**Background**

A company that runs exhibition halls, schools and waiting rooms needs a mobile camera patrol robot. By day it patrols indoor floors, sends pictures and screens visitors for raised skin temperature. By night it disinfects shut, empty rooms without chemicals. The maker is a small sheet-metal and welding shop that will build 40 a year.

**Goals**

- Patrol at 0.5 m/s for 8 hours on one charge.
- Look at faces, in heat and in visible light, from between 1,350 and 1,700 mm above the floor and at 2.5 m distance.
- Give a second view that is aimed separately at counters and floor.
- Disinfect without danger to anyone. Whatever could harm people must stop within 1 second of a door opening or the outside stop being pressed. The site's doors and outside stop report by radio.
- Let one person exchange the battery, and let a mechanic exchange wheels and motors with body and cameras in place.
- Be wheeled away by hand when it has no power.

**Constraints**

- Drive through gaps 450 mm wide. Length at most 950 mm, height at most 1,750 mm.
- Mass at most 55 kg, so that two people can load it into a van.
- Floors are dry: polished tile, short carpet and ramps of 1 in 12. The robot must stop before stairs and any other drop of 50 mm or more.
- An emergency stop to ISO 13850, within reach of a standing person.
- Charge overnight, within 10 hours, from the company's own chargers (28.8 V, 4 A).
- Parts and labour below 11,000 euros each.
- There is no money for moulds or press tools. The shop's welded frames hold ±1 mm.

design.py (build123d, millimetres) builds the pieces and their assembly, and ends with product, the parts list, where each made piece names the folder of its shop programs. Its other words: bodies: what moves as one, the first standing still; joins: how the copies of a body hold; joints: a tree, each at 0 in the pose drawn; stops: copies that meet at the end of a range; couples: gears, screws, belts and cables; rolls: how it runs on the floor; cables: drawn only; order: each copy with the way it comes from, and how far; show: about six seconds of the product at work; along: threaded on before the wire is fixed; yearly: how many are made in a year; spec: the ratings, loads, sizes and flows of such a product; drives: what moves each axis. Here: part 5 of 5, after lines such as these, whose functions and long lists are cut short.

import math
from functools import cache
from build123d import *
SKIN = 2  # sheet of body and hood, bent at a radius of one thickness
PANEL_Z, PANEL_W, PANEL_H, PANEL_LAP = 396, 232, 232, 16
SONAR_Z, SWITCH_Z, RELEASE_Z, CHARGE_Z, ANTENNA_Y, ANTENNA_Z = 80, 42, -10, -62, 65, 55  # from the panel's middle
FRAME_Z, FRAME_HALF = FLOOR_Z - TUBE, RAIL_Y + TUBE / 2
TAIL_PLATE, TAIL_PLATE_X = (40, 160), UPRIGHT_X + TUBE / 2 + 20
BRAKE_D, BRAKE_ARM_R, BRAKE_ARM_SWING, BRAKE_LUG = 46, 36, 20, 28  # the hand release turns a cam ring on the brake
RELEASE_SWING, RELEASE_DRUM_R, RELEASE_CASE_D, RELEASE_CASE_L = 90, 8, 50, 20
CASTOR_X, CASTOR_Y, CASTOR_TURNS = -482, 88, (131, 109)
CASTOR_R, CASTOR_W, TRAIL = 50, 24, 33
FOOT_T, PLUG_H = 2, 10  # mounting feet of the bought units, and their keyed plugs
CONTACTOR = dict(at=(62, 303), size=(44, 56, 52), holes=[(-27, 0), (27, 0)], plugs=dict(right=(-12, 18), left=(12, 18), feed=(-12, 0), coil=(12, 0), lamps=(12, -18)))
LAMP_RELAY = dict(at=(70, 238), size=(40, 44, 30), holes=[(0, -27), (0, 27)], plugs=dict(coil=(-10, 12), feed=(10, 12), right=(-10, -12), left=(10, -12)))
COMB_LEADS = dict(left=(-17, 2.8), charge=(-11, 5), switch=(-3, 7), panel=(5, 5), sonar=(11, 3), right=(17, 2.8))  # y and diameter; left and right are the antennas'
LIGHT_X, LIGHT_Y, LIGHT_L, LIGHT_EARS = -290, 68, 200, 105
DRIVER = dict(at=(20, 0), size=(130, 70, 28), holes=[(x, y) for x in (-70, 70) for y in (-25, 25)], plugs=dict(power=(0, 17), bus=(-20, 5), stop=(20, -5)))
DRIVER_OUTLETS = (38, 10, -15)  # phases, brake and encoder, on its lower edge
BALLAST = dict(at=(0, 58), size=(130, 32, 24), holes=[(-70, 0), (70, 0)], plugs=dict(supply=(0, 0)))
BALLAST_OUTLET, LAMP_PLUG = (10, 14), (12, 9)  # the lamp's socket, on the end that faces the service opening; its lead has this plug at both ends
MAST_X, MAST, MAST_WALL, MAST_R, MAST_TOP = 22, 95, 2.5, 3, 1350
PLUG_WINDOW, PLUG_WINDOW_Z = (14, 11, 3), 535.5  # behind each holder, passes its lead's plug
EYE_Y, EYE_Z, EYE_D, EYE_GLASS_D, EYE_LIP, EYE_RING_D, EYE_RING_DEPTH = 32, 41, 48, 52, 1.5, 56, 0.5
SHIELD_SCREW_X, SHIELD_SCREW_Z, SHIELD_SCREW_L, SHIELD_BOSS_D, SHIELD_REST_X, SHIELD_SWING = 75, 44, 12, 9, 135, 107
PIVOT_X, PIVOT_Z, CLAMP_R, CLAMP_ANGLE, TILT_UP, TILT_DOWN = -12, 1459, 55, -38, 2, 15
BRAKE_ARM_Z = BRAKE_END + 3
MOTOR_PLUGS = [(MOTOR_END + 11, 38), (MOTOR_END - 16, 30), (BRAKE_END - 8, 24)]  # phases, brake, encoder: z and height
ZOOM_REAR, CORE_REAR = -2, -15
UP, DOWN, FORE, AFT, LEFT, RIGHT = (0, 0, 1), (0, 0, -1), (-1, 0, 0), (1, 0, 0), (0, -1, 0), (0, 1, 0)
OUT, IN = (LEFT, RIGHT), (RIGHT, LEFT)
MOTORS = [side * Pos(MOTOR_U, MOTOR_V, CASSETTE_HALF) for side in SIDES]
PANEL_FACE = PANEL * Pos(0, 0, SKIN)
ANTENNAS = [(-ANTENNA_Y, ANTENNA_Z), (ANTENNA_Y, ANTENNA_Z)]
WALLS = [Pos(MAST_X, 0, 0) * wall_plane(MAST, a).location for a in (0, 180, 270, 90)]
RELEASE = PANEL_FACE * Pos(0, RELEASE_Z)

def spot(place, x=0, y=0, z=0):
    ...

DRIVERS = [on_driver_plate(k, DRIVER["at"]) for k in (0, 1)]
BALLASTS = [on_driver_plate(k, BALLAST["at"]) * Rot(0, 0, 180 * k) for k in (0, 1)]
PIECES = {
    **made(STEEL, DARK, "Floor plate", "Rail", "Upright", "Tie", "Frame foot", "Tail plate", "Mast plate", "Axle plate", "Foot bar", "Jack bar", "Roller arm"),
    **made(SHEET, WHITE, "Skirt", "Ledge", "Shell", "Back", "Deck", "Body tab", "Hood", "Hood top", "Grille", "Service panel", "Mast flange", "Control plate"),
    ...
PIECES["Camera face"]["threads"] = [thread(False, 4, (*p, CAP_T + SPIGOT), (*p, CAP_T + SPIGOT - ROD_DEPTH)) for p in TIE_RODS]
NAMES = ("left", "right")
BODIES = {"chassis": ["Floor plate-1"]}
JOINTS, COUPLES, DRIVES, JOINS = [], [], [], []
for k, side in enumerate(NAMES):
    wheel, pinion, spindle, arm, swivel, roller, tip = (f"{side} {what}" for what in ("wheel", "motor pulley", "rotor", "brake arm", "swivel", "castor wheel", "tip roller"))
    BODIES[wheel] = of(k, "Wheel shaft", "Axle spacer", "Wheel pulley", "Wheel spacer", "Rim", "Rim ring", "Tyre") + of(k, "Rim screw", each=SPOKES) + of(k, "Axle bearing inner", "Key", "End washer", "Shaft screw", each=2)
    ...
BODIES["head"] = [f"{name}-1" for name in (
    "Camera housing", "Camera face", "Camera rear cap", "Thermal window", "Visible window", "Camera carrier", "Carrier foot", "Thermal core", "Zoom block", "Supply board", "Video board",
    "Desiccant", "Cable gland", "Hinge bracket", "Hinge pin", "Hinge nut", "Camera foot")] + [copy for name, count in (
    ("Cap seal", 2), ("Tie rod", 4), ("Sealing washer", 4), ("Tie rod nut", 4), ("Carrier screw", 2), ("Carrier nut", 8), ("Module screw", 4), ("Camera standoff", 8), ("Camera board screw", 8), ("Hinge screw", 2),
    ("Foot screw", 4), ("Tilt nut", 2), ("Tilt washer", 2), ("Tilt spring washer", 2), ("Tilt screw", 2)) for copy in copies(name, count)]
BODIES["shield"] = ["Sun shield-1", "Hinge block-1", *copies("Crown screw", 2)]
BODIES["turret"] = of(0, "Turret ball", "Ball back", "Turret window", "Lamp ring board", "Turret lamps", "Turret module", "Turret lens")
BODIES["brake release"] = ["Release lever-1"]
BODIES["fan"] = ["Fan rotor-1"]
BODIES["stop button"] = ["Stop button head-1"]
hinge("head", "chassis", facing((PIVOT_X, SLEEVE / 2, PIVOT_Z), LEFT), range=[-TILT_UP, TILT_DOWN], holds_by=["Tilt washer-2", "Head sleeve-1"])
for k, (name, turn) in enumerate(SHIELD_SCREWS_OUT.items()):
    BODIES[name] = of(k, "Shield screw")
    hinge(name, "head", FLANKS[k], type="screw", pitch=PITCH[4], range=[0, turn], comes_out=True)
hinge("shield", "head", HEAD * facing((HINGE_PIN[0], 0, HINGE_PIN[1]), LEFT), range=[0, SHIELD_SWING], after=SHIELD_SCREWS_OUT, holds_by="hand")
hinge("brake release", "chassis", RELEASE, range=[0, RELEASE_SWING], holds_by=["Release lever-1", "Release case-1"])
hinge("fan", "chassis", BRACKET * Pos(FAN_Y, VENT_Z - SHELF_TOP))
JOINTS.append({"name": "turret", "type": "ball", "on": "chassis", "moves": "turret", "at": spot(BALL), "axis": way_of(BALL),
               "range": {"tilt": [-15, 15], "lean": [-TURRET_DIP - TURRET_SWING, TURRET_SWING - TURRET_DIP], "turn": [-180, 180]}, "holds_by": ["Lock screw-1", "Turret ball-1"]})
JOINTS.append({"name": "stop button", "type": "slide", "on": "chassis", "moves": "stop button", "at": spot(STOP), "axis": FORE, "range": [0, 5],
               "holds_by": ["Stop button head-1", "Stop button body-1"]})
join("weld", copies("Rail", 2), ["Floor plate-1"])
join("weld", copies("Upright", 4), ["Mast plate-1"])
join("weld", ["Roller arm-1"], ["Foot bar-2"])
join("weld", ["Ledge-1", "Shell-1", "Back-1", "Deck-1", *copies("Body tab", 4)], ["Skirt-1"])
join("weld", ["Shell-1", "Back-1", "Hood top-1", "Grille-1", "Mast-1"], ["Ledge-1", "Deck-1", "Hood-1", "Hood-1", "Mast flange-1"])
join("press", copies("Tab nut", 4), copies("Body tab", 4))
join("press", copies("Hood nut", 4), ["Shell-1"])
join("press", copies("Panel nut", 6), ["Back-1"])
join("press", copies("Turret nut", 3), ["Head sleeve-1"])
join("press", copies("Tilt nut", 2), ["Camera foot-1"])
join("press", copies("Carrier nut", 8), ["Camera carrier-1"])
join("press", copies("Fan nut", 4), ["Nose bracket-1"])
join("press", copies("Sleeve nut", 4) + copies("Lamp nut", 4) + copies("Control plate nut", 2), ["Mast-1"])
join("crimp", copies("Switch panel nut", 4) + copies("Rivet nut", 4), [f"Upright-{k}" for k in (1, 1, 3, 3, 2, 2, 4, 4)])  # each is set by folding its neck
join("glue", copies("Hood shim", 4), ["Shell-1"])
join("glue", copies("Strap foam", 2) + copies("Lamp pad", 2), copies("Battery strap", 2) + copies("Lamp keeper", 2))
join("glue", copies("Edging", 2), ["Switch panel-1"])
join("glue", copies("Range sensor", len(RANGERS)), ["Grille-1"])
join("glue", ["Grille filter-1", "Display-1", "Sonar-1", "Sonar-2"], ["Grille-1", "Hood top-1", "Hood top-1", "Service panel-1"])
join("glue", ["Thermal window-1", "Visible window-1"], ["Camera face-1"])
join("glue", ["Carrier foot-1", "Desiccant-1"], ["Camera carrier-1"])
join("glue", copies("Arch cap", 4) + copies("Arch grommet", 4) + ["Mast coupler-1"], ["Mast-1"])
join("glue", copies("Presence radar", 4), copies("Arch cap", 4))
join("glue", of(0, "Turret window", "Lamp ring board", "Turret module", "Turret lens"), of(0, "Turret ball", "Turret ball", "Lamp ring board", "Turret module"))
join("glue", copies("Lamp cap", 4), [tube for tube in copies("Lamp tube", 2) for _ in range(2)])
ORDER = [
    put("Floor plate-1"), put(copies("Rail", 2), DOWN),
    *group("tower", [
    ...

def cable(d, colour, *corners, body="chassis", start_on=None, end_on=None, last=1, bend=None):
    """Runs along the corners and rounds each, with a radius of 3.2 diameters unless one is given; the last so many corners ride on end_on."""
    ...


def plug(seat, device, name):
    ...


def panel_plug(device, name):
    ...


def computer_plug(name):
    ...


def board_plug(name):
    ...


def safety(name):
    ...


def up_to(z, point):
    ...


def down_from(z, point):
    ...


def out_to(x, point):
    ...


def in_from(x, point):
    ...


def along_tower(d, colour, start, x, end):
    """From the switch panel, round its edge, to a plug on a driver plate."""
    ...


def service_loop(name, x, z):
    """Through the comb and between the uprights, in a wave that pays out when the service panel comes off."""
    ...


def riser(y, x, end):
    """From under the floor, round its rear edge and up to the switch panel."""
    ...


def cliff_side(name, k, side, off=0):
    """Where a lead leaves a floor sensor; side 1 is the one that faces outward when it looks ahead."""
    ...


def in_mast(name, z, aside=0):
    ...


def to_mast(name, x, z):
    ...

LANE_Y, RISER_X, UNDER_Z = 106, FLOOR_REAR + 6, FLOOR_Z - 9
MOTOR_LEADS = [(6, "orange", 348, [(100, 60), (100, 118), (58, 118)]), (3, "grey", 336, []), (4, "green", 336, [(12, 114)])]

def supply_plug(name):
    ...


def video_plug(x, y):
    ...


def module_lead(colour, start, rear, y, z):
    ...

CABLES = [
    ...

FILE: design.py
    module_lead("red", supply_plug("core"), CORE_REAR, -EYE_Y - 6, 40),
    module_lead("red", supply_plug("zoom"), ZOOM_REAR, EYE_Y - 16, 44),
    module_lead("white", video_plug(-20, -8), CORE_REAR, -EYE_Y + 8, 54),
    module_lead("white", video_plug(-20, 8), ZOOM_REAR, EYE_Y + 8, 50),
]

for k, side in enumerate(NAMES):
    way = OUT[k][1]
    outlet = spot(BALLASTS[k], BALLAST["size"][0] / 2 + PLUG_H, *BALLAST_OUTLET)
    nose, flank, tail = cliff_side("nose", k, -1), cliff_side("flank", k, 1), cliff_side("tail", k, 1, 10)
    inner, outer, (antenna_y, antenna_d) = way * (FRAME_HALF + 5), way * (LANE_Y + 2), COMB_LEADS[side]
    lamp_plug = [spot(WALLS[k], 0, PLUG_WINDOW_Z, -depth) for depth in (PLUG_H + 17, PLUG_H)]
    CABLES += [
        along_tower(6, "red", panel_plug(CONTACTOR, side), -214 - 10 * k, plug(DRIVERS[k], DRIVER, "power")),
        along_tower(3, "green", board_plug(f"bus_{side}"), -186 + 30 * k, plug(DRIVERS[k], DRIVER, "bus")),
        along_tower(5, "orange", safety(f"{side} driver"), -196 - 13 * k, plug(DRIVERS[k], DRIVER, "stop")),
        along_tower(4, "violet", panel_plug(LAMP_RELAY, side), -228 - 20 * k, plug(BALLASTS[k], BALLAST, "supply")),
        cable(2.5, "blue", (LIGHT_X + LIGHT_L / 2, way * LIGHT_Y, UNDER_Z), *riser(way * LIGHT_Y, -220, board_plug(f"light_{side}"))),
        cable(3, "black", nose, (nose[0], inner, UNDER_Z), *riser(inner, -240, safety(f"{side} nose"))),
        cable(2.5, "black", cliff_side("corner", k, -1), cliff_side("corner", k, -1, 20), cliff_side("nose", k, 1, 8), cliff_side("nose", k, 1)),
        cable(2.5, "black", flank, *riser(flank[1], -232, safety(f"{side} flank"))),
        cable(2.5, "black", cliff_side("tail", k, 1), tail, (TAIL_PLATE_X + 25, way * 75, UNDER_Z), (TAIL_PLATE_X, outer, UNDER_Z), (TAIL_PLATE_X, outer, 358), (-190 - 12 * k, outer, 358), *in_from(-190 - 12 * k, safety(f"{side} tail"))),
        cable(antenna_d, "black", *out_to(-466, computer_plug(side)), (-466, way * LANE_Y, 462), (-250, way * LANE_Y, 462), *service_loop(side, -170, PANEL_Z + ANTENNA_Z - 25),
              (136, antenna_y, PANEL_Z + ANTENNA_Z - 25), *in_from(136, spot(PANEL_FACE, *ANTENNAS[k], -12))),
        cable(5, "white", *out_to(146, outlet), *to_mast(side, 146, 490), in_mast(side, 532), (MAST_X + 33, way * 32, 565), (MAST_X + 33, way * 32, 590), *down_from(590, lamp_plug[0]), lamp_plug[1]),
    ]
    for (z, top), u, (d, colour, level, loop) in zip(MOTOR_PLUGS, DRIVER_OUTLETS, MOTOR_LEADS):
        a, b = spot(MOTORS[k], 0, top, z), spot(DRIVERS[1 - k], u, -DRIVER["size"][1] / 2 - PLUG_H, DRIVER["size"][2] / 2)
        CABLES.append(cable(d, colour, *up_to(level, a), *[(way * x, -way * y, level) for x, y in loop], *down_from(level, b)))
    # The brake's release cable and its sheath. The motor's tail lies on the far side.
    eye, lug = (spot(MOTORS[k], BRAKE_ARM_R, v, BRAKE_ARM_Z) for v in (5, BRAKE_LUG + 3))
    drum, ferrule = (spot(RELEASE, -way * r, 0, -SKIN - RELEASE_CASE_L / 2) for r in (RELEASE_DRUM_R, RELEASE_CASE_D / 2 + 7))
    sheath = [(ferrule[0], -way * 121, ferrule[2]), (90, -way * 121, 470), (lug[0], -way * 121, 470), (lug[0], -way * 121, 395), (*lug[:2], 350)]
    CABLES += [cable(5, "black", ferrule, *sheath, lug, bend=30), cable(1.5, "grey", drum, *sheath, eye, bend=30, start_on="brake release", end_on=f"{side} brake arm")]

ROUND = 700
SHOW = [
    {"move": {"roll": 100, "left swivel": -CASTOR_TURNS[0], "right swivel": -CASTOR_TURNS[1]}, "seconds": 1},
    {"move": {"roll": ROUND, "fan": 3600, **{f"{side} castor wheel": -round(math.degrees((ROUND - 100) / CASTOR_R)) for side in NAMES}}, "seconds": 2},
    {"move": {"head": 12, "turret.lean": -55}, "seconds": 1},
    {"move": {"head": 0, "turret.lean": 0}, "seconds": 1},
    {"move": {"roll": ROUND - 100, "left swivel": 180 - CASTOR_TURNS[0], "right swivel": 180 - CASTOR_TURNS[1]}, "seconds": 0.7},
    {"move": {"roll": 0, "fan": 7200, **{f"{side} castor wheel": -round(math.degrees(2 * (ROUND - 100) / CASTOR_R)) for side in NAMES}}, "seconds": 1.5},
]

product = {
    "name": "Camera patrol robot",
    "yearly": 40,
    "pieces": PIECES,
    "bodies": BODIES,
    "joins": JOINS,
    "joints": JOINTS,
    "stops": [*[{"joint": "head", "at": at, "between": ["Tilt screw-2", "Head sleeve-1"]} for at in (-TILT_UP, TILT_DOWN)],
              *[{"joint": "shield", "at": at, "between": ["Sun shield-1", other]} for at, other in ((0, "Camera housing-1"), (SHIELD_SWING, "Hinge bracket-1"))]],
    "couples": COUPLES,
    "drives": DRIVES,
    "rolls": {"along": FORE, "wheels": [[f"{side} wheel", f"Tyre-{k + 1}"] for k, side in enumerate(NAMES)]},
    "cables": CABLES,
    "order": ORDER,
    "show": SHOW,
    "spec": {"size": [None, None, 1573], "grams": 51000, "volts": 25.6, "watts": 95, "run_hours": 8, "loads": [{"joint": drive["joint"], "newton_metres": drive["peak"]} for drive in DRIVES[:1]]},
}
